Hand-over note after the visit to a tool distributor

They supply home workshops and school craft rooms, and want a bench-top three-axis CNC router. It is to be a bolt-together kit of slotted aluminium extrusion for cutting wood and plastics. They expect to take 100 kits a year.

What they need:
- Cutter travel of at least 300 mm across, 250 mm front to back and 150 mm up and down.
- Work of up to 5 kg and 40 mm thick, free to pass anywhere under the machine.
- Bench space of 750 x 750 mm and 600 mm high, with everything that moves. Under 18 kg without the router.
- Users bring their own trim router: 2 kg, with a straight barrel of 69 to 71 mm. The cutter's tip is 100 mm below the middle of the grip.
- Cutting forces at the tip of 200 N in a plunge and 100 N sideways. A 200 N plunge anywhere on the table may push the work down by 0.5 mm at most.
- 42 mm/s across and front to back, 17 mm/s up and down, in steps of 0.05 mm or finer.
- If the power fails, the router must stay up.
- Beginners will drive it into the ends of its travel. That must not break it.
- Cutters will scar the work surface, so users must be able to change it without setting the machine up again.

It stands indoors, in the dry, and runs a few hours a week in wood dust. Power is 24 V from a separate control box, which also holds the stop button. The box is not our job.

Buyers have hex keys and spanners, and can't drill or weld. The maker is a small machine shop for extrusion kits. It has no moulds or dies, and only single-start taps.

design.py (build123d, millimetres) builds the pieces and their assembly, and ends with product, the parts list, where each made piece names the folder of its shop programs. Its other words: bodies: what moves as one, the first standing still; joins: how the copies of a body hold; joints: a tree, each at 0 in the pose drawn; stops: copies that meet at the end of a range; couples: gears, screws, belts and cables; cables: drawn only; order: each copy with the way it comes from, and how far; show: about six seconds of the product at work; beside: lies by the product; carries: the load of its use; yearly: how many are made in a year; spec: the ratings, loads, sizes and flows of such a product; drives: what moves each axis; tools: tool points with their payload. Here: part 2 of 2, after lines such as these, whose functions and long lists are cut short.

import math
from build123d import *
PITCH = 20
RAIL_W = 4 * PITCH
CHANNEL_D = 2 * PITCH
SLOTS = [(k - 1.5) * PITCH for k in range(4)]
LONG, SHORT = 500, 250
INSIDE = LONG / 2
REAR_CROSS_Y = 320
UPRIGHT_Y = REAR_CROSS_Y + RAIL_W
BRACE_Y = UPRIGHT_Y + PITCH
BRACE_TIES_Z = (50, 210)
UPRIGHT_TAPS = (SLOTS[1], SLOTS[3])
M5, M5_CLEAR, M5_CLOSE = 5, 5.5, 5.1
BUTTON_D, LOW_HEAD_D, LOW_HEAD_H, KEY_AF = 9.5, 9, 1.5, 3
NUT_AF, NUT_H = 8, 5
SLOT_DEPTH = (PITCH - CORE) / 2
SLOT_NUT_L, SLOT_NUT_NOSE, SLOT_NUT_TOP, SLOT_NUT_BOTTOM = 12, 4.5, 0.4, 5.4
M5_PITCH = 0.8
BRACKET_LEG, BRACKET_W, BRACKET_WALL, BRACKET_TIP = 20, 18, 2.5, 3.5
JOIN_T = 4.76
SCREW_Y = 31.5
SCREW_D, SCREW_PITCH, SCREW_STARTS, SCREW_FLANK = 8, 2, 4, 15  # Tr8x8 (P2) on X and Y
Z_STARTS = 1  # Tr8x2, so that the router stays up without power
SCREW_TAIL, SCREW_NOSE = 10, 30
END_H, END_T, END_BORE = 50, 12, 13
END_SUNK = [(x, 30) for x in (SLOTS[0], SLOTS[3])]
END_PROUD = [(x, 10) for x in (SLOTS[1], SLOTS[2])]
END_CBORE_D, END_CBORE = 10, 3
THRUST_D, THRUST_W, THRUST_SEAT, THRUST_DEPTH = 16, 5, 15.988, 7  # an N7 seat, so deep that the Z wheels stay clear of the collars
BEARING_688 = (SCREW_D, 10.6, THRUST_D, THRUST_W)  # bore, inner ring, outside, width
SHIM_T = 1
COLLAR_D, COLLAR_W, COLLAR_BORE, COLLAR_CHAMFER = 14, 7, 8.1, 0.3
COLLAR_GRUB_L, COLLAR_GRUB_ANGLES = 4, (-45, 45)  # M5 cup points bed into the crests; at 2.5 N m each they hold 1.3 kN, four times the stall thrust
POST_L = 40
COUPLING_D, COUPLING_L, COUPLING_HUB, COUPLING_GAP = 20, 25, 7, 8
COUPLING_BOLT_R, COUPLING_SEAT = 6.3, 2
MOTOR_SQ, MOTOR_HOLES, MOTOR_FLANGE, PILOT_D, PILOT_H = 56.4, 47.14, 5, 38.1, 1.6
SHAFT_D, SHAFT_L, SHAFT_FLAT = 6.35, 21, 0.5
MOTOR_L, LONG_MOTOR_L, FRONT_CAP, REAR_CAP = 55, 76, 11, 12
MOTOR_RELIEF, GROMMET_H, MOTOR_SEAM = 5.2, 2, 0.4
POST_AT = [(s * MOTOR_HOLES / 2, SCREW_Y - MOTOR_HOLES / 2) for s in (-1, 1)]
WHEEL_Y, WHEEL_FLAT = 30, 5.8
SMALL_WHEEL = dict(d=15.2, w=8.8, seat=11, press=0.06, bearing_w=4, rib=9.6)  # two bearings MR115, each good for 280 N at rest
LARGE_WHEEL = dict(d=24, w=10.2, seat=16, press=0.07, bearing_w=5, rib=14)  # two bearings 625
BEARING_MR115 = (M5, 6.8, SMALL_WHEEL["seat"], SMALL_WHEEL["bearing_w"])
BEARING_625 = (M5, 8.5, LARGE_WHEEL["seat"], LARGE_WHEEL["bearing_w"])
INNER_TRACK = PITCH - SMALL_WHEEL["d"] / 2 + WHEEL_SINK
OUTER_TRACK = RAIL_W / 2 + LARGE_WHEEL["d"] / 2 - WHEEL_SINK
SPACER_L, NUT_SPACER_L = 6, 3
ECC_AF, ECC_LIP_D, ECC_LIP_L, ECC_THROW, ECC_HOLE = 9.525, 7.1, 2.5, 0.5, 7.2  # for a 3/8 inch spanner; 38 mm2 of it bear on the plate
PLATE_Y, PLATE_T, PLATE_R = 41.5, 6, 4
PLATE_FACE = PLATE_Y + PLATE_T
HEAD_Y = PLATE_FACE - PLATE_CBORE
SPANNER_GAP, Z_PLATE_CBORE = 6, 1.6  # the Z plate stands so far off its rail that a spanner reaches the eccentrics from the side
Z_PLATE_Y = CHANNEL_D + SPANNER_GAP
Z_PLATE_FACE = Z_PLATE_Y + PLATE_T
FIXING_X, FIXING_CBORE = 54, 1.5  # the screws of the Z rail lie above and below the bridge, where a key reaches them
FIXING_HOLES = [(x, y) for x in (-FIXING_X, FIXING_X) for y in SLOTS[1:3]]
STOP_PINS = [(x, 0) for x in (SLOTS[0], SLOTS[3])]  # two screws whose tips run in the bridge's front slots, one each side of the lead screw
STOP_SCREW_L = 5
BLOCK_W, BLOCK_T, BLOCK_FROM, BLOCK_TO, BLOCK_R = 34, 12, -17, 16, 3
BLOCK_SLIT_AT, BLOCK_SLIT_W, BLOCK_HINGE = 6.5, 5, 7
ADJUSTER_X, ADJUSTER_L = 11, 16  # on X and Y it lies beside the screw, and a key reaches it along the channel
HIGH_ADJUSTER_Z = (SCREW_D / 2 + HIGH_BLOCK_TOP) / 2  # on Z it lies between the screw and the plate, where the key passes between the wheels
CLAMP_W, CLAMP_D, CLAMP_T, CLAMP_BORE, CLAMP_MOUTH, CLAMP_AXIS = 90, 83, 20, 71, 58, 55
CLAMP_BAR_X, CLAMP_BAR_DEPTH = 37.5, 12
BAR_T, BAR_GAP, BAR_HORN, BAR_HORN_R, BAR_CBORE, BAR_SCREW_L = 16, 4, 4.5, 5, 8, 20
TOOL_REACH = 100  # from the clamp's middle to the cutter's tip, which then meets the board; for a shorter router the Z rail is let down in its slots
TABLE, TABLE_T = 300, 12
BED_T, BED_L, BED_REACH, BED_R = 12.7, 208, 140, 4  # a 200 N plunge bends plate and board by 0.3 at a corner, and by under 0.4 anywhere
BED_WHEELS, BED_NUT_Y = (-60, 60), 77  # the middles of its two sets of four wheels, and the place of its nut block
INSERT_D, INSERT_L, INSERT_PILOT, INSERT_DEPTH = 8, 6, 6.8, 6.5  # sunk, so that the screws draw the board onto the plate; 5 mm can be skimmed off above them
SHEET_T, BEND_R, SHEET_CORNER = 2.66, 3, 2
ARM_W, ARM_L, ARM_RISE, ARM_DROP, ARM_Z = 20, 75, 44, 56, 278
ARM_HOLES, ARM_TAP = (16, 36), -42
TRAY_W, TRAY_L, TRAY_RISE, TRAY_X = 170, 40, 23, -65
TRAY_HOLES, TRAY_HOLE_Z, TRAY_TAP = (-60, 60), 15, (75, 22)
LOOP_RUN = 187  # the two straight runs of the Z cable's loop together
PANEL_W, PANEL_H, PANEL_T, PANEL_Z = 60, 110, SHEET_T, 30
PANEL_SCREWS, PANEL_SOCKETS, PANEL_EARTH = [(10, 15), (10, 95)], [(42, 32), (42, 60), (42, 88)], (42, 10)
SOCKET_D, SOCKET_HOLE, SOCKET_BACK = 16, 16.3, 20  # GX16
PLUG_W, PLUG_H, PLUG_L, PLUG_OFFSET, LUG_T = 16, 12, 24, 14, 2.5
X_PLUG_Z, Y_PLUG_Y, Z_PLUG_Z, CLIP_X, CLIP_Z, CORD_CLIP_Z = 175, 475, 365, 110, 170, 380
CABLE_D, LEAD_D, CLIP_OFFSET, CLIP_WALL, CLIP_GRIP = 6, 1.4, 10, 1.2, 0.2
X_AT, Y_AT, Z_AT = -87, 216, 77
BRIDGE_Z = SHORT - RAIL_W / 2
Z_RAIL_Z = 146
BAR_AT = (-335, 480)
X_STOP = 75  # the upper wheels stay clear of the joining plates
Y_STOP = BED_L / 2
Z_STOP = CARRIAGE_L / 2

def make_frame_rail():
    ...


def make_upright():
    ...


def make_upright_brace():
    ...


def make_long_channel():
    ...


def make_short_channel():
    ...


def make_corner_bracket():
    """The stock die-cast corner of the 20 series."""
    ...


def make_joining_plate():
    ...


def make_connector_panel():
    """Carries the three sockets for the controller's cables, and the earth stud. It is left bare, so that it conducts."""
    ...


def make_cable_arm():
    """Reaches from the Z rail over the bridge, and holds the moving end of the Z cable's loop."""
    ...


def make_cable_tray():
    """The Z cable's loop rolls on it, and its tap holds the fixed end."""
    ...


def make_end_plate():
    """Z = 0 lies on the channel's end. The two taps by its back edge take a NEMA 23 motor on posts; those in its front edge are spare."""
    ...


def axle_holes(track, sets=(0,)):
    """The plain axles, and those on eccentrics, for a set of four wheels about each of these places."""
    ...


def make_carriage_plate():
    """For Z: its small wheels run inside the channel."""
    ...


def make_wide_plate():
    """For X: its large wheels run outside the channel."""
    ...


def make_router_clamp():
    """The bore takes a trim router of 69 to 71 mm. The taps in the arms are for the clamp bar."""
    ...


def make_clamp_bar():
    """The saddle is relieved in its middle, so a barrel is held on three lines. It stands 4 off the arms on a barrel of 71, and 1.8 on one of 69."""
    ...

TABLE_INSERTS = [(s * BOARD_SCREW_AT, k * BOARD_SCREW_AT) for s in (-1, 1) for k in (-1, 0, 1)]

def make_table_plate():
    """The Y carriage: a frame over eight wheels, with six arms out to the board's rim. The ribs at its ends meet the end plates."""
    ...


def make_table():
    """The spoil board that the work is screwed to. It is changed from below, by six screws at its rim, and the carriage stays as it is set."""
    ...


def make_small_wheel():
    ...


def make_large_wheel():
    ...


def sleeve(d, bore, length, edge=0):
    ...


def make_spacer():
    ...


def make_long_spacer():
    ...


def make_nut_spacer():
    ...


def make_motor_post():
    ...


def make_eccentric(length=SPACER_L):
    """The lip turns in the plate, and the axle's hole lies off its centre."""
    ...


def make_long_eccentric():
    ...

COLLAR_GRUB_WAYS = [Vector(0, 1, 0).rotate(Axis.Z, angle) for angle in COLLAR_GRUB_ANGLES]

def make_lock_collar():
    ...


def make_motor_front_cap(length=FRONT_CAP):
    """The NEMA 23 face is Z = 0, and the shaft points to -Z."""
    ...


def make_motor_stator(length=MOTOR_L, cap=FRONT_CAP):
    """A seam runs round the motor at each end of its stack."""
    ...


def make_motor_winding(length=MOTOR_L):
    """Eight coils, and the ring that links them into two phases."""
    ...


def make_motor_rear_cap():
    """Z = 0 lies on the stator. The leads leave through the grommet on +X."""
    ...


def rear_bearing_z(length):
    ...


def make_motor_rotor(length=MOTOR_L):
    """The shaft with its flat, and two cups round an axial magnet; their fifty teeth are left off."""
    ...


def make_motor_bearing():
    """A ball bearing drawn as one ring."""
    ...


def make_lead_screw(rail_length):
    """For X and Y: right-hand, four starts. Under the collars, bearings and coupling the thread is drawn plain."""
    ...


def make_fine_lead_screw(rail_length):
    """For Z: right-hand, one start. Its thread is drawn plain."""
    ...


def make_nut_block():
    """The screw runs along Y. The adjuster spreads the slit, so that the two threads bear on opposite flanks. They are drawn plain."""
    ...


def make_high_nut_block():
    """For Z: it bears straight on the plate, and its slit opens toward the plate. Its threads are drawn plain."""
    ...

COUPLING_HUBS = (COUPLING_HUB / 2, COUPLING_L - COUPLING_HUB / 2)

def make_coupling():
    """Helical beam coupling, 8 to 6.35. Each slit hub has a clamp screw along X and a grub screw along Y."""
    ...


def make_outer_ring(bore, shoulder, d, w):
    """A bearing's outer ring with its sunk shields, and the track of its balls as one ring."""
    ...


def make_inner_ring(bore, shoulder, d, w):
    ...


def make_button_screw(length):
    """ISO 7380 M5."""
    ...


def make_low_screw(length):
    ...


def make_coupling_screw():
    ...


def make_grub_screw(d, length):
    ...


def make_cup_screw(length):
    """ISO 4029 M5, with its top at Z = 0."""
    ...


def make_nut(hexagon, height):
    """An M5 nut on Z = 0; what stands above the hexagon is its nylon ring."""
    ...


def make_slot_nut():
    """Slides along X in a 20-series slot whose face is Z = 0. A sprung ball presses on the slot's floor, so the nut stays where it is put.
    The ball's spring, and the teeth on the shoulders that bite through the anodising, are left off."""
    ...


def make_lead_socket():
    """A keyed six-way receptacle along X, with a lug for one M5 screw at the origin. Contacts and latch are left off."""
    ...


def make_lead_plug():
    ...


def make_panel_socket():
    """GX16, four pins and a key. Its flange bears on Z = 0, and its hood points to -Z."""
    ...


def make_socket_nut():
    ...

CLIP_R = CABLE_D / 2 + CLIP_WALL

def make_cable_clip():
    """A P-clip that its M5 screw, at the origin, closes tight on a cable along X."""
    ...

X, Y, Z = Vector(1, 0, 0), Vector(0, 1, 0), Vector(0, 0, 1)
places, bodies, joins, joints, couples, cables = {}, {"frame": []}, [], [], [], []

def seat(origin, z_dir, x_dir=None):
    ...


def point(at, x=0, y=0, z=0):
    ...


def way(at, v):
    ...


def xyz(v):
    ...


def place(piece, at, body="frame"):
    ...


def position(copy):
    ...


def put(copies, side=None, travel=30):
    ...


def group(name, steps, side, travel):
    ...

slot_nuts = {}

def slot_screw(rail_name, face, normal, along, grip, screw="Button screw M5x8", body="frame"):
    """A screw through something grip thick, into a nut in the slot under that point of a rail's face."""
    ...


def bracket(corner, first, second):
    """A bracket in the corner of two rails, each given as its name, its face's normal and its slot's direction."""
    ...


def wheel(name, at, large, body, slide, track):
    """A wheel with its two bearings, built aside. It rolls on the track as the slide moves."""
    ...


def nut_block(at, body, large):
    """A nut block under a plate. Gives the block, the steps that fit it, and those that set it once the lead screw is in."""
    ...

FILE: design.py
def carriage(piece, at, body, slide, track, large=True, sets=(0,), nut_y=0):
    """A plate on its wheels. In its frame Z = 0 is the rail's back and Y the travel. Gives the plate, its nut block, the steps, and those that set the nut."""
    up = way(at, Z)
    plate = place(piece, at * Pos(0, 0, PLATE_Y if large else Z_PLATE_Y), body)
    block, steps, setting = nut_block(at * Pos(0, nut_y), body, large)
    stack = (LARGE_WHEEL if large else SMALL_WHEEL)["bearing_w"] + SHIM_T / 2
    spacers, screw, head = (("Spacer", "Eccentric"), "Low screw M5x27", HEAD_Y) if large else (("Long spacer", "Long eccentric"), "Low screw M5x30", Z_PLATE_FACE - Z_PLATE_CBORE)
    fixed, eccentric = axle_holes(OUTER_TRACK if large else INNER_TRACK, sets)
    for k, (x, y) in enumerate(fixed + eccentric):
        turns = (x, y) in eccentric
        axle = at * Pos(x, y + ECC_THROW * turns)
        steps += [put(place(spacers[turns], at * Pos(x, y, PLATE_Y - SPACER_L), body), -up), put(place(screw, axle * Pos(0, 0, head), body), up, 45)]
        if not large:
            steps.append(put(place("Axle shim", axle * Pos(0, 0, WHEEL_Y + stack), body), -up))
        steps += wheel(f"{slide} wheel {k + 1}", axle * Pos(0, 0, WHEEL_Y), large, body, slide, track)
        steps.append(put(place("Lock nut", axle * seat((0, 0, WHEEL_Y - stack), -Z, Y), body), -up))
    return plate, block, [put(plate), *steps], setting


def on_rail(at, position):
    """The frame of a carriage at that position along an actuator."""
    return at * seat((0, 0, position), Y, -X)


def drive_line(axis, at, length, body, block, setting, long_motor=False, lead_turn=0, shaft_turn=0, starts=SCREW_STARTS):
    """Screw, collars, end plates, coupling and motor of one actuator. Gives stator, rotor, the two end plates, the place of the leads' grommet and the steps."""
    spin, along = f"{axis} screw", way(at, Z)
    line = at * Pos(0, SCREW_Y)
    screw = place("Long lead screw" if length == LONG else "Short lead screw", line, spin)
    plates, steps = [], [put(screw, along, length + 50), *setting]  # the screw is wound through the nut, and not pushed straight in
    for end in (at * Rot(0, 180, 0), at * Pos(0, 0, length)):
        centre, side = end * Pos(0, SCREW_Y, THRUST_DEPTH - THRUST_W), way(end, Z)
        steps += [put(place("Lock collar", centre * Pos(0, 0, -SHIM_T - COLLAR_W), spin), side, 50),
                  put(place("Screw shim", centre * Pos(0, 0, -SHIM_T), spin), side, 50)]
        plate, rings = place("End plate", end, body), [place("Screw bearing outer", centre, body), place("Screw bearing inner", centre, spin)]
        plates.append(plate)
        joins.append([rings[0], plate, "press"])
        steps += group(f"{plate} with bearing", [put(plate), put(rings, -side, 10)], side, 50)
        steps.append(put([place("Button screw M5x20", end * Pos(x, y, END_T - END_CBORE * ((x, y) in END_SUNK)), body) for x, y in END_SUNK + END_PROUD], side))
        steps += [put(place("Collar grub screw", centre * seat(out * (SCREW_D / 2 + COLLAR_GRUB_L) - Z * (SHIM_T + COLLAR_W / 2), out), spin), way(end, out), 10)
                  for out in COLLAR_GRUB_WAYS]
    hub = line * Pos(0, 0, length + END_T + COUPLING_GAP) * Rot(0, 0, shaft_turn)
    coupling = place("Coupling", hub, spin)
    steps += [put(coupling, along), put([place("Motor post", at * Pos(x, y, length + END_T), body) for x, y in POST_AT], along, 50)]
    flange = line * Pos(0, 0, length + END_T + POST_L)
    kind, motor_l = ("Long motor", LONG_MOTOR_L) if long_motor else ("Motor", MOTOR_L)
    cap = flange * Pos(0, 0, motor_l - REAR_CAP) * Rot(0, 0, lead_turn)
    stator, rotor = place(f"{kind} stator", flange, body), place(f"{kind} rotor", flange * Rot(0, 0, shaft_turn), spin)
    motor = [stator, rotor, place(f"{kind} front cap", flange, body), place(f"{kind} winding", flange, body), place(f"{kind} rear cap", cap, body),
             *[place(f"{kind} bearing", flange * Pos(0, 0, z), body) for z in (1, rear_bearing_z(motor_l))]]
    steps += [put(motor, along, 40), put([place("Button screw M5x55", at * Pos(x, y, length + END_T + POST_L + MOTOR_FLANGE), body) for x, y in POST_AT], along, 80),
              put([place("Coupling screw", hub * seat((COUPLING_SEAT, -COUPLING_BOLT_R, z), X), spin) for z in COUPLING_HUBS], way(hub, X), 15),
              put([place("Coupling grub screw", hub * seat((0, r + 5, z), Y), spin) for r, z in zip((SCREW_D / 2, SHAFT_D / 2 - SHAFT_FLAT), COUPLING_HUBS)], way(hub, Y), 15)]
    joins.extend([[coupling, screw, "clamp"], [coupling, rotor, "clamp"]])
    joints.append({"name": spin, "type": "hinge", "on": body, "moves": spin, "at": xyz(line.position), "axis": xyz(along)})
    couples.append({"follows": spin, "drive": axis, "ratio": -360 / (SCREW_PITCH * starts), "between": [screw, block], "starts": starts})
    return stator, rotor, plates, cap * Pos(MOTOR_SQ / 2 + GROMMET_H, 0, REAR_CAP / 2), steps


X_RAIL = seat((-INSIDE, UPRIGHT_Y, BRIDGE_Z), X, Z)
Y_RAIL = seat((0, 0, PITCH), Y, -X)  # bracketed to the eight slot nuts in the middle of the cross rails
Z_BACK = UPRIGHT_Y - PLATE_FACE
Z_RAIL = seat((X_AT, Z_BACK, Z_RAIL_Z), Z, -X)
CLAMP_AT = Vector(X_AT, Z_BACK - Z_PLATE_FACE - CLAMP_AXIS, Z_RAIL_Z + Z_AT)
TOOL = CLAMP_AT - Z * TOOL_REACH
TABLE_Z = PITCH + PLATE_Y + BED_T
SIDES = (-1, 1)

for name, on, body, at, length, now, stop in (("X", "frame", "x carriage", X_RAIL, LONG, INSIDE + X_AT, X_STOP), ("Y", "frame", "table", Y_RAIL, LONG, Y_AT, Y_STOP),
                                              ("Z", "x carriage", "z carriage", Z_RAIL, SHORT, Z_AT, Z_STOP)):
    joints.append({"name": name, "type": "slide", "on": on, "moves": body, "at": xyz(point(at, 0, SCREW_Y, now)), "axis": xyz(way(at, Z)),
                   "range": [stop - now, length - stop - now]})

# Base and uprights
front, rear = (place("Frame rail", seat((-INSIDE, y + RAIL_W / 2, PITCH / 2), X, Y)) for y in (0, REAR_CROSS_Y))
side_rail = {s: place("Frame rail", seat((s * (INSIDE + PITCH / 2), 0, RAIL_W / 2), Y, Z)) for s in SIDES}
upright = {s: place("Upright", seat((s * (INSIDE - RAIL_W / 2), UPRIGHT_Y + PITCH / 2, 0), Z, X * s)) for s in SIDES}
brace = {s: place("Upright brace", seat((s * (INSIDE - PITCH / 2), BRACE_Y + RAIL_W / 2, 0), Z, Y)) for s in SIDES}
x_rail, y_rail, z_rail = place("Long channel", X_RAIL), place("Long channel", Y_RAIL), place("Short channel", Z_RAIL, "x carriage")
EDGE_SLOTS = (RAIL_W / 2 + SLOTS[0], RAIL_W / 2 + SLOTS[3])
foot_steps, base_steps, upright_steps, bridge_steps, y_steps = [], [], [], [], []
for s in SIDES:
    for cross, y in ((front, EDGE_SLOTS[0]), (front, EDGE_SLOTS[1]), (rear, REAR_CROSS_Y + EDGE_SLOTS[0])):
        base_steps += bracket(Vector(s * INSIDE, y, PITCH), (cross, Z, X), (side_rail[s], X * -s, Y))
    for x in EDGE_SLOTS:
        foot_steps += bracket(Vector(s * (INSIDE - x), UPRIGHT_Y, PITCH), (rear, Z, X), (upright[s], -Y, Z))
        bridge_steps += bracket(Vector(s * (INSIDE - x), UPRIGHT_Y, SHORT - RAIL_W), (x_rail, -Z, X), (upright[s], -Y, Z))
    upright_steps += bracket(Vector(s * INSIDE, UPRIGHT_Y + PITCH / 2, RAIL_W), (side_rail[s], Z, Y), (upright[s], X * s, Z))
    upright_steps += bracket(Vector(s * INSIDE, BRACE_Y + EDGE_SLOTS[1], RAIL_W), (side_rail[s], Z, Y), (brace[s], X * s, Z))
    for z in BRACE_TIES_Z:
        upright_steps += bracket(Vector(s * (INSIDE - PITCH), BRACE_Y, z), (upright[s], Y, Z), (brace[s], X * -s, Z))
    for cross, y in ((front, 0), (rear, REAR_CROSS_Y)):
        for slot in EDGE_SLOTS:
            y_steps += bracket(Vector(s * RAIL_W / 2, y + slot, PITCH), (cross, Z, X), (y_rail, X * s, Y))
    corner = Vector(s * INSIDE, BRACE_Y, SHORT)
    bridge_steps.append(put(place("Joining plate", seat(corner, Z, -X if s > 0 else -Y)), Z))
    for slot in (PITCH / 2, 3 * PITCH / 2):
        bridge_steps.append(slot_screw(x_rail, Vector(s * (INSIDE - PITCH / 2), UPRIGHT_Y - slot, SHORT), Z, X, JOIN_T, "Button screw M5x10"))
    bridge_steps.append(put([place("Button screw M5x16", Pos(s * (INSIDE - RAIL_W / 2 + x), UPRIGHT_Y + PITCH / 2, SHORT + JOIN_T)) for x in UPRIGHT_TAPS], Z))

# X actuator. Each pair of stop nuts is pushed up to the pins, with the carriage at the end of its stroke, and locked: the pair holds 1.6 kN
X_CARRIAGE = on_rail(X_RAIL, INSIDE + X_AT)
_, x_block, x_carriage_steps, x_setting = carriage("Wide plate", X_CARRIAGE, "x carriage", "X", x_rail)
stop_pins = [place("Low screw M5x10", X_CARRIAGE * Pos(x, y, HEAD_Y), "x carriage") for x, y in STOP_PINS]
x_carriage_steps.append(put(stop_pins, -Y))
stop_seats = [seat((s * (INSIDE - X_STOP + M5 / 2 + SLOT_NUT_NOSE), UPRIGHT_Y - CHANNEL_D, position(pin).Z), -Y, X * s) for pin in stop_pins for s in SIDES]
stop_nuts = [place("Slot nut", at) for at in stop_seats]
slot_nuts[x_rail] += stop_nuts
x_stop_step = put([place("Stop screw", at * Pos(0, 0, STOP_SCREW_L - SLOT_DEPTH)) for at in stop_seats], -Y, 10)
x_stator, x_rotor, _, x_grommet, x_drive_steps = drive_line("X", X_RAIL, LONG, "frame", x_block, x_setting, long_motor=True, lead_turn=-90)

# Z actuator and router clamp
z_plate, z_block, z_carriage_steps, z_setting = carriage("Carriage plate", on_rail(Z_RAIL, Z_AT), "z carriage", "Z", z_rail, large=False)
z_stator, z_rotor, z_ends, z_grommet, z_drive_steps = drive_line("Z", Z_RAIL, SHORT, "x carriage", z_block, z_setting, lead_turn=180, shaft_turn=180, starts=Z_STARTS)
z_fixing_steps = [slot_screw(z_rail, point(X_CARRIAGE, x, y, PLATE_FACE), Y, Z, PLATE_T - FIXING_CBORE, "Button screw M5x10", "x carriage") for x, y in FIXING_HOLES]
clamp_back = CLAMP_AT + Y * CLAMP_AXIS
clamp = place("Router clamp", Pos(clamp_back - Z * CLAMP_T / 2), "z carriage")
clamp_steps, clamp_screws = [put(clamp)], []
for up in (Z, -Z):
    corners = [clamp_back + X * s * PITCH + up * CLAMP_T / 2 for s in SIDES]
    clamp_steps += [put([place("Corner bracket", seat(c, up - Y, up + Y), "z carriage") for c in corners], up),
                    put([place("Button screw M5x10", seat(c - Y * PITCH / 2 + up * BRACKET_WALL, up), "z carriage") for c in corners], up)]
    clamp_screws += [place("Button screw M5x8", seat(c + up * PITCH / 2 - Y * BRACKET_WALL, -Y), "z carriage") for c in corners]
BAR = Pos(*BAR_AT) * Rot(0, 0, 90)
bar = place("Clamp bar", BAR)
lean = math.degrees(math.atan((BUTTON_D - M5) / 2 / BAR_SCREW_L))
bar_screws = [place("Button screw M5x20", BAR * Pos(s * CLAMP_BAR_X, PITCH, BUTTON_D / 2) * Rot(0, s * (90 - lean), 0)) for s in SIDES]

# Y actuator and table
bed, y_block, table_steps, y_setting = carriage("Table plate", on_rail(Y_RAIL, Y_AT), "table", "Y", y_rail, sets=BED_WHEELS, nut_y=BED_NUT_Y)
table = place("Table", Pos(0, Y_AT, TABLE_Z), "table")
inserts = [place("Table insert", Pos(x, Y_AT + y, TABLE_Z + INSERT_DEPTH - INSERT_L), "table") for x, y in TABLE_INSERTS]
table_steps += group("spoil board", [put(table), put(inserts, -Z, 15)], Z, 30)
table_steps.append(put([place("Button screw M5x18", seat((x, Y_AT + y, TABLE_Z - BED_T), -Z), "table") for x, y in TABLE_INSERTS], -Z))
y_stator, y_rotor, y_ends, y_grommet, y_drive_steps = drive_line("Y", Y_RAIL, LONG, "frame", y_block, y_setting)

# Connectors and cable clips
PANEL = seat((INSIDE, LONG, PANEL_Z), Y, -X)
panel = place("Connector panel", PANEL)
panel_steps = [put(panel)]
for x, y in PANEL_SOCKETS:
    panel_steps += [put(place("Panel socket", PANEL * Pos(x, y, PANEL_T)), Y), put(place("Socket nut", PANEL * Pos(x, y, -3)), -Y)]
panel_steps.append(put(place("Button screw M5x16", PANEL * seat((*PANEL_EARTH, 0), -Z)), -Y))
for piece, z in (("Lock nut", 0), ("Axle shim", NUT_H), ("Lock nut", NUT_H + SHIM_T)):  # the ring of the earth lead goes under the second nut
    panel_steps.append(put(place(piece, PANEL * Pos(*PANEL_EARTH, PANEL_T + z)), Y))
wiring_steps = group("panel", panel_steps, Y, 40) + [slot_screw(brace[1], point(PANEL, x, y), Y, Z, PANEL_T) for x, y in PANEL_SCREWS]


def carrier(piece, at, rail_name, holes, slot, clip, body):
    """A folded strip on two screws in a rail's slot, with a clip in its tap. Gives the place of the cable in the clip."""
    wiring_steps.extend([put(place(piece, at, body), Z, 80), *[slot_screw(rail_name, point(at, x, 0, z), Y, slot, SHEET_T, body=body) for x, z in holes],
                         put(place("Cable clip", at * clip, body), way(at * clip, Z), 20),
                         put(place("Button screw M5x8", at * clip * Pos(0, 0, LUG_T), body), way(at * clip, Z), 14)])
    return at * clip * Pos(0, CLIP_OFFSET, CLIP_R)


tray_clip = carrier("Cable tray", Pos(TRAY_X, UPRIGHT_Y, BRIDGE_Z + SLOTS[0] - TRAY_HOLE_Z), x_rail, [(x, TRAY_HOLE_Z) for x in TRAY_HOLES], X, Pos(*TRAY_TAP, SHEET_T), "frame")
arm_clip = carrier("Cable arm", Pos(X_AT + SLOTS[2], Z_BACK, ARM_Z), z_rail, [(0, z) for z in ARM_HOLES], Z, seat((0, ARM_L, ARM_TAP), Y, X), "x carriage")


def fitting(pieces, rail_name, face, normal, slot, heading, body="frame"):
    """A connector or clip on one screw in a rail's slot. Its cable runs along heading."""
    at = seat(face, normal, heading)
    wiring_steps.extend([put([place(piece, at, body) for piece in pieces], normal, 20), slot_screw(rail_name, Vector(face), normal, slot, LUG_T, body=body)])
    return at * (Pos(0, CLIP_OFFSET, CLIP_R) if pieces == CLIP else Pos(0, PLUG_OFFSET, PLUG_H / 2))


CONNECTOR, CLIP = ["Lead socket", "Lead plug"], ["Cable clip"]
z_plug = fitting(CONNECTOR, z_rail, (X_AT + SLOTS[1], Z_BACK, Z_PLUG_Z), Y, Z, Z, "x carriage")
x_plug = fitting(CONNECTOR, brace[1], (INSIDE, BRACE_Y + RAIL_W / 2 + SLOTS[1], X_PLUG_Z), X, Z, Z)
y_plug = fitting(CONNECTOR, y_rail, (-RAIL_W / 2, Y_PLUG_Y, PITCH + PITCH / 2), -X, Y, Y)
bridge_clip = fitting(CLIP, x_rail, (CLIP_X, UPRIGHT_Y, BRIDGE_Z + SLOTS[1]), Y, X, X)
brace_clip = fitting(CLIP, brace[1], (INSIDE - PITCH / 2, LONG, CLIP_Z), Y, Z, -X)
cross_clip = fitting(CLIP, rear, (CLIP_X, UPRIGHT_Y, PITCH / 2), Y, X, -X)
fitting(CLIP, z_rail, (X_AT + SLOTS[3], Z_BACK, CORD_CLIP_Z), Y, Z, -Z, "x carriage")  # for the user's router cord


def with_nuts(name, open_end, length, side):
    return group(f"{name} with nuts", [put(name), put(slot_nuts[name], open_end, length + 10)], side, 100)


# Order of assembly: each rail takes its slot nuts while its ends are open, and their balls keep them in place, in upright slots too.
# The uprights go on before the side rails close their corners. The axles are tightened to 3 N m, and the eccentrics set with the wheels in their tracks.
# The grub screws of collars and couplings, and the screws in slot nuts, rails and plates, go in with threadlocker
order = [put(rear), put(slot_nuts[rear], X, LONG + 10)]
for s in SIDES:
    order += with_nuts(upright[s], Z, SHORT, Y)
order += foot_steps + with_nuts(side_rail[-1], -Y, LONG, -X) + with_nuts(front, X, LONG, Z) + with_nuts(side_rail[1], -Y, LONG, X) + base_steps
for s in SIDES:
    order += with_nuts(brace[s], Z, SHORT, Z)
order += upright_steps + with_nuts(y_rail, -Y, LONG, Z) + y_steps
order += group("table", table_steps, -Y, 400) + y_drive_steps
order += group("X actuator", [put(x_rail), *group("X carriage", x_carriage_steps, -X, 250),
                              *[put([n for n in slot_nuts[x_rail] if s * (position(n).X - X_AT) > 0], X * s, SHORT + PITCH) for s in SIDES],
                              x_stop_step, *x_drive_steps], -Y, 100) + bridge_steps
order += group("Z actuator", [put(z_rail), put(slot_nuts[z_rail], Z, SHORT + 10), *group("Z carriage", z_carriage_steps, -Z, 130), *z_drive_steps], Z, 200) + z_fixing_steps
order += group("clamp", clamp_steps, -Y, 60) + [put(clamp_screws, -Y, 14)] + wiring_steps + [put(bar, Z), put(bar_screws, Z)]


def cable(d, finish, *stops):
    """Stops are (body, point) or (body, point, direction); without a direction the cable runs on smoothly."""
    spots = [Vector(stop[1]) for stop in stops]
    through = []
    for k, stop in enumerate(stops):
        heading = stop[2] if len(stop) > 2 else (spots[k + 1] - spots[k]).normalized() + (spots[k] - spots[k - 1]).normalized()
        through.append([stop[0], xyz(spots[k]), xyz(heading.normalized())])
    cables.append({"d": d, "finish": finish, "through": through})


def leads(body, grommet, plug, routes):
    """A motor's six leads, from its grommet to the six ways of its plug."""
    for k, (colour, route) in enumerate(zip(LEAD_COLOURS, routes)):
        across, up = (k % 3 - 1) * 4.2, (k // 3 - 0.5) * 3
        cable(LEAD_D, f"{colour} plastic", (body, point(grommet, 0, across, up), way(grommet, X)), *[(body, p) for p in route],
              (body, point(plug, PLUG_L, across, up), -way(plug, X)))


def bundle(route):
    """Six leads side by side along one route."""
    return [[Vector(p) + Vector(1, 1, 1) * 1.1 * (k - 2.5) for p in route] for k in range(6)]


LEAD_COLOURS = ("black", "green", "yellow", "red", "blue", "white")
Z_MOTOR = point(Z_RAIL, 0, SCREW_Y, SHORT + END_T + POST_L)
Z_LEADS = [  # loose loops, from the middle of the motor's flange
    [(46, 0, 60), (58, 10, 73), (63, 22, 62), (30, 36, 38), (-20, 36, 34), (-39, 36, 50), (-24, 38, 74), (0, 42, 86), (6, 50, 70), (0, 44, 0)],
    [(46, 2, 57), (54, 12, 70), (58, 24, 58), (28, 39, 14), (-22, 39, 10), (-41, 39, 36), (-30, 40, 60), (-14, 44, 72), (-6, 52, 56), (3, 46, 0)],
    [(44, 6, 56), (51, 16, 68), (54, 28, 56), (24, 42, 22), (-24, 42, 2), (-46, 42, 28), (-37, 43, 54), (-22, 46, 66), (-12, 54, 50), (7, 46, 0)],
    [(48, -2, 55), (62, 6, 64), (63, 18, 50), (44, 30, 14), (24, 35, -12), (-4, 35, -23), (-29, 35, -10), (-24, 35, 14), (-6, 36, 12), (0, 40, -20)],
    [(42, 0, 52), (49, -6, 44), (38, -8, 10), (27, -8, -10), (31, 0, -25), (42, 12, -8), (46, 26, 34), (30, 46, 44), (10, 48, 20), (4, 42, -20)],
    [(42, 8, 54), (47, 18, 62), (42, 32, 56), (20, 46, 52), (2, 48, 66), (4, 46, 82), (20, 48, 74), (16, 52, 46), (9, 42, -10)]]
leads("x carriage", z_grommet, z_plug, [[Z_MOTOR + Vector(p) for p in route] for route in Z_LEADS])
leads("frame", x_grommet, x_plug, bundle([(360, 414, 208), (330, 412, 212), (318, 411, 234), (308, 413, 244), (298, 417, 234), (286, 422, 223), (266, 432, 221)]))
leads("frame", y_grommet, y_plug, bundle([(-56, 600, 46), (-76, 572, 22), (-60, 535, 16)]))
y_socket, z_socket, x_socket = (("frame", point(PANEL, x, y, PANEL_T - SOCKET_BACK), Y) for x, y in PANEL_SOCKETS)


def from_plug(body, plug):
    return body, point(plug, -PLUG_L / 2), -way(plug, X)


def through_clip(clip, sense=1, body="frame"):
    return [(body, point(clip, s * sense * 6), way(clip, X) * sense) for s in SIDES]


# Three cables run to the panel. Only that of Z moves: behind the bridge it rolls in a U of 27 mm radius between the arm above and the tray below, and leaves
# both clips straight at every X. The router's cord takes a loop for the Z stroke up to the spare clip on the Z rail, and is tied along it from there
upper, lower = point(arm_clip), point(tray_clip)
LOOP_X, LOOP_R = (upper.X + lower.X - LOOP_RUN) / 2 - 6, (upper.Z - lower.Z) / 2
cable(CABLE_D, "black rubber", from_plug("x carriage", z_plug), ("x carriage", (X_AT + 12, 376, 322)), ("x carriage", (X_AT + 29, 416, 288)),
      ("x carriage", upper + Vector(26, 0, 22), -Z), *through_clip(arm_clip, -1, "x carriage"), ("x carriage", (LOOP_X, upper.Y, upper.Z), -X),
      ("frame", (LOOP_X - LOOP_R, lower.Y, lower.Z + LOOP_R), -Z), ("frame", (LOOP_X, lower.Y, lower.Z), X), *through_clip(tray_clip), *through_clip(bridge_clip),
      ("frame", (160, 427, 182)), ("frame", (190, 431, 150)), ("frame", (198, 436, 116)), z_socket)
cable(CABLE_D, "black rubber", from_plug("frame", x_plug), ("frame", (259, 443, 143)), ("frame", (266, 460, 135)), ("frame", (278, 480, 147)), ("frame", (274, 499, 171)), *through_clip(brace_clip),
      ("frame", (215, 497, 180)), ("frame", (206, 476, 178)), ("frame", (206, 454, 166)), ("frame", (207, 447, 145), -Z), ("frame", (208, 457, 125)), x_socket)
cable(CABLE_D, "black rubber", from_plug("frame", y_plug), ("frame", (-46, 440, 13)), ("frame", (-38, 418, 9)), ("frame", (-12, 408, 7), X), ("frame", (45, 406, 8), X),
      *through_clip(cross_clip, -1), ("frame", (165, 430, 28)), ("frame", (200, 450, 54)), y_socket)

if __name__ == "__main__":
    def copies(piece, shape):
        return [at * shape for at in places[piece]]

    assembly = Compound(children=[
        *copies("Frame rail", make_frame_rail()),  # Frame rail
        *copies("Upright", make_upright()),  # Upright
        *copies("Upright brace", make_upright_brace()),  # Upright brace
        *copies("Long channel", make_long_channel()),  # Long channel
        *copies("Short channel", make_short_channel()),  # Short channel
        *copies("Corner bracket", make_corner_bracket()),  # Corner bracket
        *copies("Joining plate", make_joining_plate()),  # Joining plate
        *copies("End plate", make_end_plate()),  # End plate
        *copies("Carriage plate", make_carriage_plate()),  # Carriage plate
        *copies("Wide plate", make_wide_plate()),  # Wide plate
        *copies("Table plate", make_table_plate()),  # Table plate
        *copies("Cable arm", make_cable_arm()),  # Cable arm
        *copies("Cable tray", make_cable_tray()),  # Cable tray
        *copies("Router clamp", make_router_clamp()),  # Router clamp
        *copies("Clamp bar", make_clamp_bar()),  # Clamp bar
        *copies("Table", make_table()),  # Table
        *copies("Nut block", make_nut_block()),  # Nut block
        *copies("High nut block", make_high_nut_block()),  # High nut block
        *copies("Small wheel", make_small_wheel()),  # Small wheel
        *copies("Large wheel", make_large_wheel()),  # Large wheel
        *copies("Spacer", make_spacer()),  # Spacer
        *copies("Long spacer", make_long_spacer()),  # Long spacer
        *copies("Nut spacer", make_nut_spacer()),  # Nut spacer
        *copies("Eccentric", make_eccentric()),  # Eccentric
        *copies("Long eccentric", make_long_eccentric()),  # Long eccentric
        *copies("Motor post", make_motor_post()),  # Motor post
        *copies("Lock collar", make_lock_collar()),  # Lock collar
        *copies("Connector panel", make_connector_panel()),  # Connector panel
        *copies("Motor front cap", make_motor_front_cap()),  # Motor front cap
        *copies("Motor stator", make_motor_stator()),  # Motor stator
        *copies("Motor winding", make_motor_winding()),  # Motor winding
        *copies("Motor rear cap", make_motor_rear_cap()),  # Motor rear cap
        *copies("Motor rotor", make_motor_rotor()),  # Motor rotor
        *copies("Motor bearing", make_motor_bearing()),  # Motor bearing
        *copies("Long motor front cap", make_motor_front_cap(MOTOR_FLANGE)),  # Long motor front cap
        *copies("Long motor stator", make_motor_stator(LONG_MOTOR_L, MOTOR_FLANGE)),  # Long motor stator
        *copies("Long motor winding", make_motor_winding(LONG_MOTOR_L)),  # Long motor winding
        *copies("Long motor rear cap", make_motor_rear_cap()),  # Long motor rear cap
        *copies("Long motor rotor", make_motor_rotor(LONG_MOTOR_L)),  # Long motor rotor
        *copies("Long motor bearing", make_motor_bearing()),  # Long motor bearing
        *copies("Long lead screw", make_lead_screw(LONG)),  # Long lead screw
        *copies("Short lead screw", make_fine_lead_screw(SHORT)),  # Short lead screw
        *copies("Coupling", make_coupling()),  # Coupling
        *copies("Coupling screw", make_coupling_screw()),  # Coupling screw
        *copies("Coupling grub screw", make_grub_screw(3, 5)),  # Coupling grub screw
        *copies("Collar grub screw", make_cup_screw(COLLAR_GRUB_L)),  # Collar grub screw
        *copies("Adjuster", make_grub_screw(M5, ADJUSTER_L)),  # Adjuster
        *copies("Self-locking adjuster", make_grub_screw(M5, ADJUSTER_L)),  # Self-locking adjuster
        *copies("Stop screw", make_grub_screw(M5, STOP_SCREW_L)),  # Stop screw
        *copies("Screw bearing outer", make_outer_ring(*BEARING_688)),  # Screw bearing outer
        *copies("Screw bearing inner", make_inner_ring(*BEARING_688)),  # Screw bearing inner
        *copies("Large bearing outer", make_outer_ring(*BEARING_625)),  # Large bearing outer
        *copies("Large bearing inner", make_inner_ring(*BEARING_625)),  # Large bearing inner
        *copies("Small bearing outer", make_outer_ring(*BEARING_MR115)),  # Small bearing outer
        *copies("Small bearing inner", make_inner_ring(*BEARING_MR115)),  # Small bearing inner
        *copies("Screw shim", sleeve(10.5, 8.1, SHIM_T)),  # Screw shim
        *copies("Axle shim", sleeve(8, M5_CLOSE, SHIM_T)),  # Axle shim
        *copies("Button screw M5x8", make_button_screw(8)),  # Button screw M5x8
        *copies("Button screw M5x10", make_button_screw(10)),  # Button screw M5x10
        *copies("Button screw M5x16", make_button_screw(16)),  # Button screw M5x16
        *copies("Button screw M5x18", make_button_screw(18)),  # Button screw M5x18
        *copies("Button screw M5x20", make_button_screw(20)),  # Button screw M5x20
        *copies("Button screw M5x55", make_button_screw(55)),  # Button screw M5x55
        *copies("Low screw M5x10", make_low_screw(10)),  # Low screw M5x10
        *copies("Low screw M5x20", make_low_screw(20)),  # Low screw M5x20
        *copies("Low screw M5x25", make_low_screw(25)),  # Low screw M5x25
        *copies("Low screw M5x27", make_low_screw(27)),  # Low screw M5x27
        *copies("Low screw M5x30", make_low_screw(30)),  # Low screw M5x30
        *copies("Lock nut", make_nut(3.5, NUT_H)),  # Lock nut
        *copies("Jam nut", make_nut(2.5, 2.5)),  # Jam nut
        *copies("Slot nut", make_slot_nut()),  # Slot nut
        *copies("Table insert", sleeve(INSERT_D, M5, INSERT_L)),  # Table insert
        *copies("Lead socket", make_lead_socket()),  # Lead socket
        *copies("Lead plug", make_lead_plug()),  # Lead plug
        *copies("Panel socket", make_panel_socket()),  # Panel socket
        *copies("Socket nut", make_socket_nut()),  # Socket nut
        *copies("Cable clip", make_cable_clip()),  # Cable clip
    ])


def thread(male, d, pitch, start, end):
    return {"male": male, "d": d, "pitch": pitch, "from": list(start), "to": list(end)}


def made(folder, material, finish):
    return {"folder": folder, "material": material, "finish": finish}


def bought(name, material, finish, grams, *threads):
    return {"bought": name, "material": material, "finish": finish, "grams": grams, **({"threads": list(threads)} if threads else {})}


def motor_parts(kind, name, rear_finish, grams):
    parts = (("front cap", "aluminium", "aluminium"), ("stator", "steel", "black paint"), ("winding", "copper", "copper"),
             ("rear cap", "aluminium", rear_finish), ("rotor", "steel", "steel"), ("bearing", "steel", "steel"))
    return {f"{kind} {part}": bought(name, material, finish, g) for (part, material, finish), g in zip(parts, grams)}


RAIL_ALLOY, PLATE_ALLOY, SHEET_ALLOY, BRIGHT, BLACK = "aluminium 6063-T6", "aluminium 6061-T6", "aluminium 5052-H32", "aluminium", "black anodise"

product = {
    "name": "ROVO C-Beam 500 desktop CNC router",
    "yearly": 100,
    "pieces": {
        "Frame rail": made("frame_rail", RAIL_ALLOY, BRIGHT),
        "Upright": made("upright", RAIL_ALLOY, BRIGHT),
        "Upright brace": made("upright_brace", RAIL_ALLOY, BRIGHT),
        "Long channel": made("long_channel", RAIL_ALLOY, BRIGHT),
        "Short channel": made("short_channel", RAIL_ALLOY, BRIGHT),
        "Joining plate": made("joining_plate", SHEET_ALLOY, BRIGHT),
        "End plate": made("end_plate", PLATE_ALLOY, BLACK),
        "Carriage plate": made("carriage_plate", PLATE_ALLOY, BLACK),
        "Wide plate": made("wide_plate", PLATE_ALLOY, BLACK),
        "Table plate": made("table_plate", PLATE_ALLOY, BRIGHT),
        "Cable arm": made("cable_arm", SHEET_ALLOY, BRIGHT),
        "Cable tray": made("cable_tray", SHEET_ALLOY, BRIGHT),
        "Router clamp": made("router_clamp", PLATE_ALLOY, BLACK),
        "Clamp bar": made("clamp_bar", PLATE_ALLOY, BLACK),
        "Table": made("table", "MDF", "MDF"),
        "Small wheel": made("small_wheel", "PC", "#dfe4e4 plastic"),
        "Large wheel": made("large_wheel", "PC", "#dfe4e4 plastic"),
        "Spacer": made("spacer", PLATE_ALLOY, BRIGHT),
        "Long spacer": made("long_spacer", PLATE_ALLOY, BRIGHT),
        "Nut spacer": made("nut_spacer", PLATE_ALLOY, BRIGHT),
        "Eccentric": made("eccentric", "stainless steel 303", "stainless steel"),
        "Long eccentric": made("long_eccentric", "stainless steel 303", "stainless steel"),
        "Motor post": made("motor_post", PLATE_ALLOY, BRIGHT),
        "Lock collar": made("lock_collar", "free-cutting steel 11SMnPb30", "blackened steel"),
        "Connector panel": made("connector_panel", SHEET_ALLOY, BRIGHT),
        "Corner bracket": bought("die-cast corner bracket 20 x 20, 20 series", "aluminium", BRIGHT, 6),
        **motor_parts("Motor", "stepper motor NEMA 23 x 55, 1.29 N m, 2 A, 24 V drive", BRIGHT, (55, 305, 110, 55, 160, 7)),
        **motor_parts("Long motor", "stepper motor NEMA 23 x 76, 1.9 N m, 2.8 A, 24 V drive", "black paint", (45, 510, 165, 55, 260, 7)),
        **{f"{size} lead screw": bought(f"lead screw {form} x {length + SCREW_TAIL + SCREW_NOSE}", "stainless steel", "stainless steel", grams,
                                       thread(True, SCREW_D, SCREW_PITCH, (0, 0, -SCREW_TAIL), (0, 0, length + SCREW_NOSE)))
           for size, form, length, grams in (("Long", "Tr8x8 (P2, 4 starts)", LONG, 165), ("Short", "Tr8x2", SHORT, 89))},
        **{piece: bought(name, "acetal (POM)", "black plastic", grams, thread(False, SCREW_D, SCREW_PITCH, (0, BLOCK_FROM, 0), (0, BLOCK_TO, 0)),
                         thread(False, M5, M5_PITCH, (x, BLOCK_TO, z), (x, BLOCK_SLIT_AT + BLOCK_SLIT_W / 2, z)))
           for piece, name, grams, x, z in (("Nut block", "anti-backlash nut block for lead screw Tr8x8", 12, ADJUSTER_X, 0),
                                            ("High nut block", "anti-backlash nut block for lead screw Tr8x2, adjuster over the screw", 27, 0, HIGH_ADJUSTER_Z))},

        "Coupling": bought("helical beam coupling 20 x 25, 2 N m peak, bores 6.35 and 8", "aluminium", BRIGHT, 16,
                           *[thread(False, 2.5, 0.45, (-0.4, -COUPLING_BOLT_R, z), (-7, -COUPLING_BOLT_R, z)) for z in COUPLING_HUBS],
                           *[thread(False, 3, 0.5, (0, COUPLING_D / 2, z), (0, d / 2, z)) for d, z in zip((SCREW_D, SHAFT_D), COUPLING_HUBS)]),
        "Coupling screw": {"bought": "ISO4762 M2.5x8", "finish": "blackened steel"},
        "Coupling grub screw": {"bought": "ISO4026 M3x5", "finish": "blackened steel"},
        "Collar grub screw": bought("cup-point set screw ISO 4029 M5x4", "steel", "steel", 0.4, thread(True, M5, M5_PITCH, (0, 0, 0), (0, 0, -COLLAR_GRUB_L))),
        "Adjuster": {"bought": "ISO4026 M5x16", "finish": "blackened steel"},
        "Self-locking adjuster": bought("set screw M5x16 with nylon patch", "steel", "blackened steel", 2, thread(True, M5, M5_PITCH, (0, 0, 0), (0, 0, -ADJUSTER_L))),
        "Stop screw": {"bought": "ISO4026 M5x5", "finish": "zinc steel"},
        "Screw bearing outer": {"bought": "BEARING 688"},
        "Screw bearing inner": {"bought": "BEARING 688"},
        "Large bearing outer": {"bought": "BEARING 625"},
        "Large bearing inner": {"bought": "BEARING 625"},
        "Small bearing outer": bought("ball bearing MR115ZZ 5 x 11 x 4", "steel", "steel", 1.1),
        "Small bearing inner": bought("ball bearing MR115ZZ 5 x 11 x 4", "steel", "steel", 0.4),
        "Screw shim": bought("shim washer 8 x 10.5 x 1", "steel", "steel", 0.3),
        "Axle shim": bought("shim washer 5 x 8 x 1", "steel", "steel", 0.2),
        **{f"Button screw M5x{n}": {"bought": f"ISO7380 M5x{n}", "finish": "blackened steel"} for n in (8, 10, 16, 18, 20, 55)},
        **{f"Low screw M5x{n}": bought(f"low-profile socket screw M5x{n}", "steel", "blackened steel", round(0.6 + 0.13 * n, 1), thread(True, M5, M5_PITCH, (0, 0, 0), (0, 0, -n)))
           for n in (10, 20, 25, 27, 30)},
        "Lock nut": bought("nylon-insert lock nut DIN 985 M5", "steel", "blackened steel", 1.1, thread(False, M5, M5_PITCH, (0, 0, 0), (0, 0, NUT_H))),
        "Jam nut": {"bought": "ISO4035 M5"},
        "Slot nut": bought("T-slot nut M5 with sprung ball, 20 series, conductive", "steel", "zinc steel", 2.9, thread(False, M5, M5_PITCH, (0, 0, -SLOT_NUT_TOP), (0, 0, -SLOT_NUT_BOTTOM))),
        "Table insert": bought("screw-in threaded insert for wood M5 x 6", "brass", "brass", 1.3,
                               thread(True, INSERT_D, -2, (0, 0, 0), (0, 0, INSERT_L)), thread(False, M5, M5_PITCH, (0, 0, 0), (0, 0, INSERT_L))),
        "Lead socket": bought("keyed six-way connector, plug and socket, 9 A", "PA6", "black plastic", 4),
        "Lead plug": bought("keyed six-way connector, plug and socket, 9 A", "PA6", "black plastic", 3),
        "Panel socket": bought("panel socket GX16, 4 pins, 7 A", "brass", "chrome", 10, thread(True, SOCKET_D, 1, (0, 0, 0), (0, 0, -9))),
        "Socket nut": bought("nut M16x1 for GX16", "brass", "chrome", 2.5, thread(False, SOCKET_D, 1, (0, 0, 0), (0, 0, 3))),
        "Cable clip": bought("nylon P-clip for 6 mm cable", "PA6", "black plastic", 0.7),
    },
    "bodies": bodies,
    "joins": joins,
    "joints": joints,
    "couples": couples,
    "stops": [{"joint": joint["name"], "at": end, "between": [moving, fixed]}
              for joint, *sides in zip(joints, ([stop_pins[0]] * 2, [bed] * 2, [z_plate] * 2), (stop_nuts, y_ends, z_ends))
              for end, moving, fixed in zip(joint["range"], *sides)],
    "beside": [bar, *bar_screws],
    # Peak thrust is 2 pi x holding torque x efficiency / lead: X 0.68 N m and Y 0.65 at 1 A, 0.6 and 8 mm; Z 0.32 N m at 0.5 A, 0.3 and 2 mm. Rated is what they push at speed, with a margin against lost steps.
    # Without power, carriage and router turn the Z screw with at most 0.008 N m; the motor's detent alone holds about 0.04.
    "drives": [{"joint": "X", "by": [x_stator, x_rotor], "rated": 140, "peak": 320, "speed": 42, "brake": False},
               {"joint": "Y", "by": [y_stator, y_rotor], "rated": 100, "peak": 300, "speed": 42, "brake": False},
               {"joint": "Z", "by": [z_stator, z_rotor], "rated": 200, "peak": 300, "speed": 17, "brake": False}],
    # The payloads are the user's router in the clamp, whose tool point is the cutter's tip, and the work on the table.
    "tools": [{"on": clamp, "at": xyz(TOOL), "payload_kg": 2}, {"on": table, "at": [0, Y_AT, TABLE_Z + TABLE_T], "payload_kg": 5}],
    "carries": [{"on": [table], "newtons": 50}, {"on": [clamp], "newtons": 20}],
    # One supply rail: 24 V, 14.6 A from a 350 W supply in the separate controller box, through a 15 A fuse and a latching stop that cuts drivers and router.
    # Each motor has a chopper driver there (set to 1 A a phase for X and Y, and to 0.5 A for Z). Its phases come in at a GX16 socket (7 A; Y, Z, X from the bottom up),
    # run in a shielded 4 x 0.75 mm2 cable to the keyed plug by the motor, and on in the leads: A black and green, B red and blue.
    # Yellow and white are centre taps, parked in the plug. There is no brake, encoder, switch or fan:
    # zero is set on the work, and an overrun stalls the motor on a hard stop.
    # Earth comes in at the stud on the bare panel, and goes on from rail to rail through the screws, slot nuts and bare brackets.
    # The carriages ride on plastic and have no earth: the router is double insulated, or earthed by its own mains cord.
    "cables": cables,
    "order": order,
    "show": [{"move": {"Z": 90, "X": -30, "Y": -70}, "seconds": 1}, {"move": {"Z": -32}, "seconds": 0.7}, {"move": {"X": 205}, "seconds": 0.9},
             {"move": {"Y": 135}, "seconds": 0.8}, {"move": {"X": -30}, "seconds": 0.9}, {"move": {"Y": -70}, "seconds": 0.8},
             {"move": {"Z": 60}, "seconds": 0.5}, {"move": {"X": 0, "Y": 0, "Z": 0}, "seconds": 0.6}],
    "spec": {"grams": 12900, "size": [648, 622, 503], "volts": 24,
             # A plunge at rated thrust and a heavy side cut, both at the cutter, and the same plunge on a corner of the table
             "loads": [{"on": clamp, "newtons": 200, "way": [0, 0, 1], "at": xyz(TOOL)}, {"on": clamp, "newtons": 100, "way": [1, 0, 0], "at": xyz(TOOL)},
                       {"on": table, "newtons": 200, "way": [0, 0, -1], "at": [BED_REACH, Y_AT + BED_REACH, TABLE_Z + TABLE_T]}]},
}
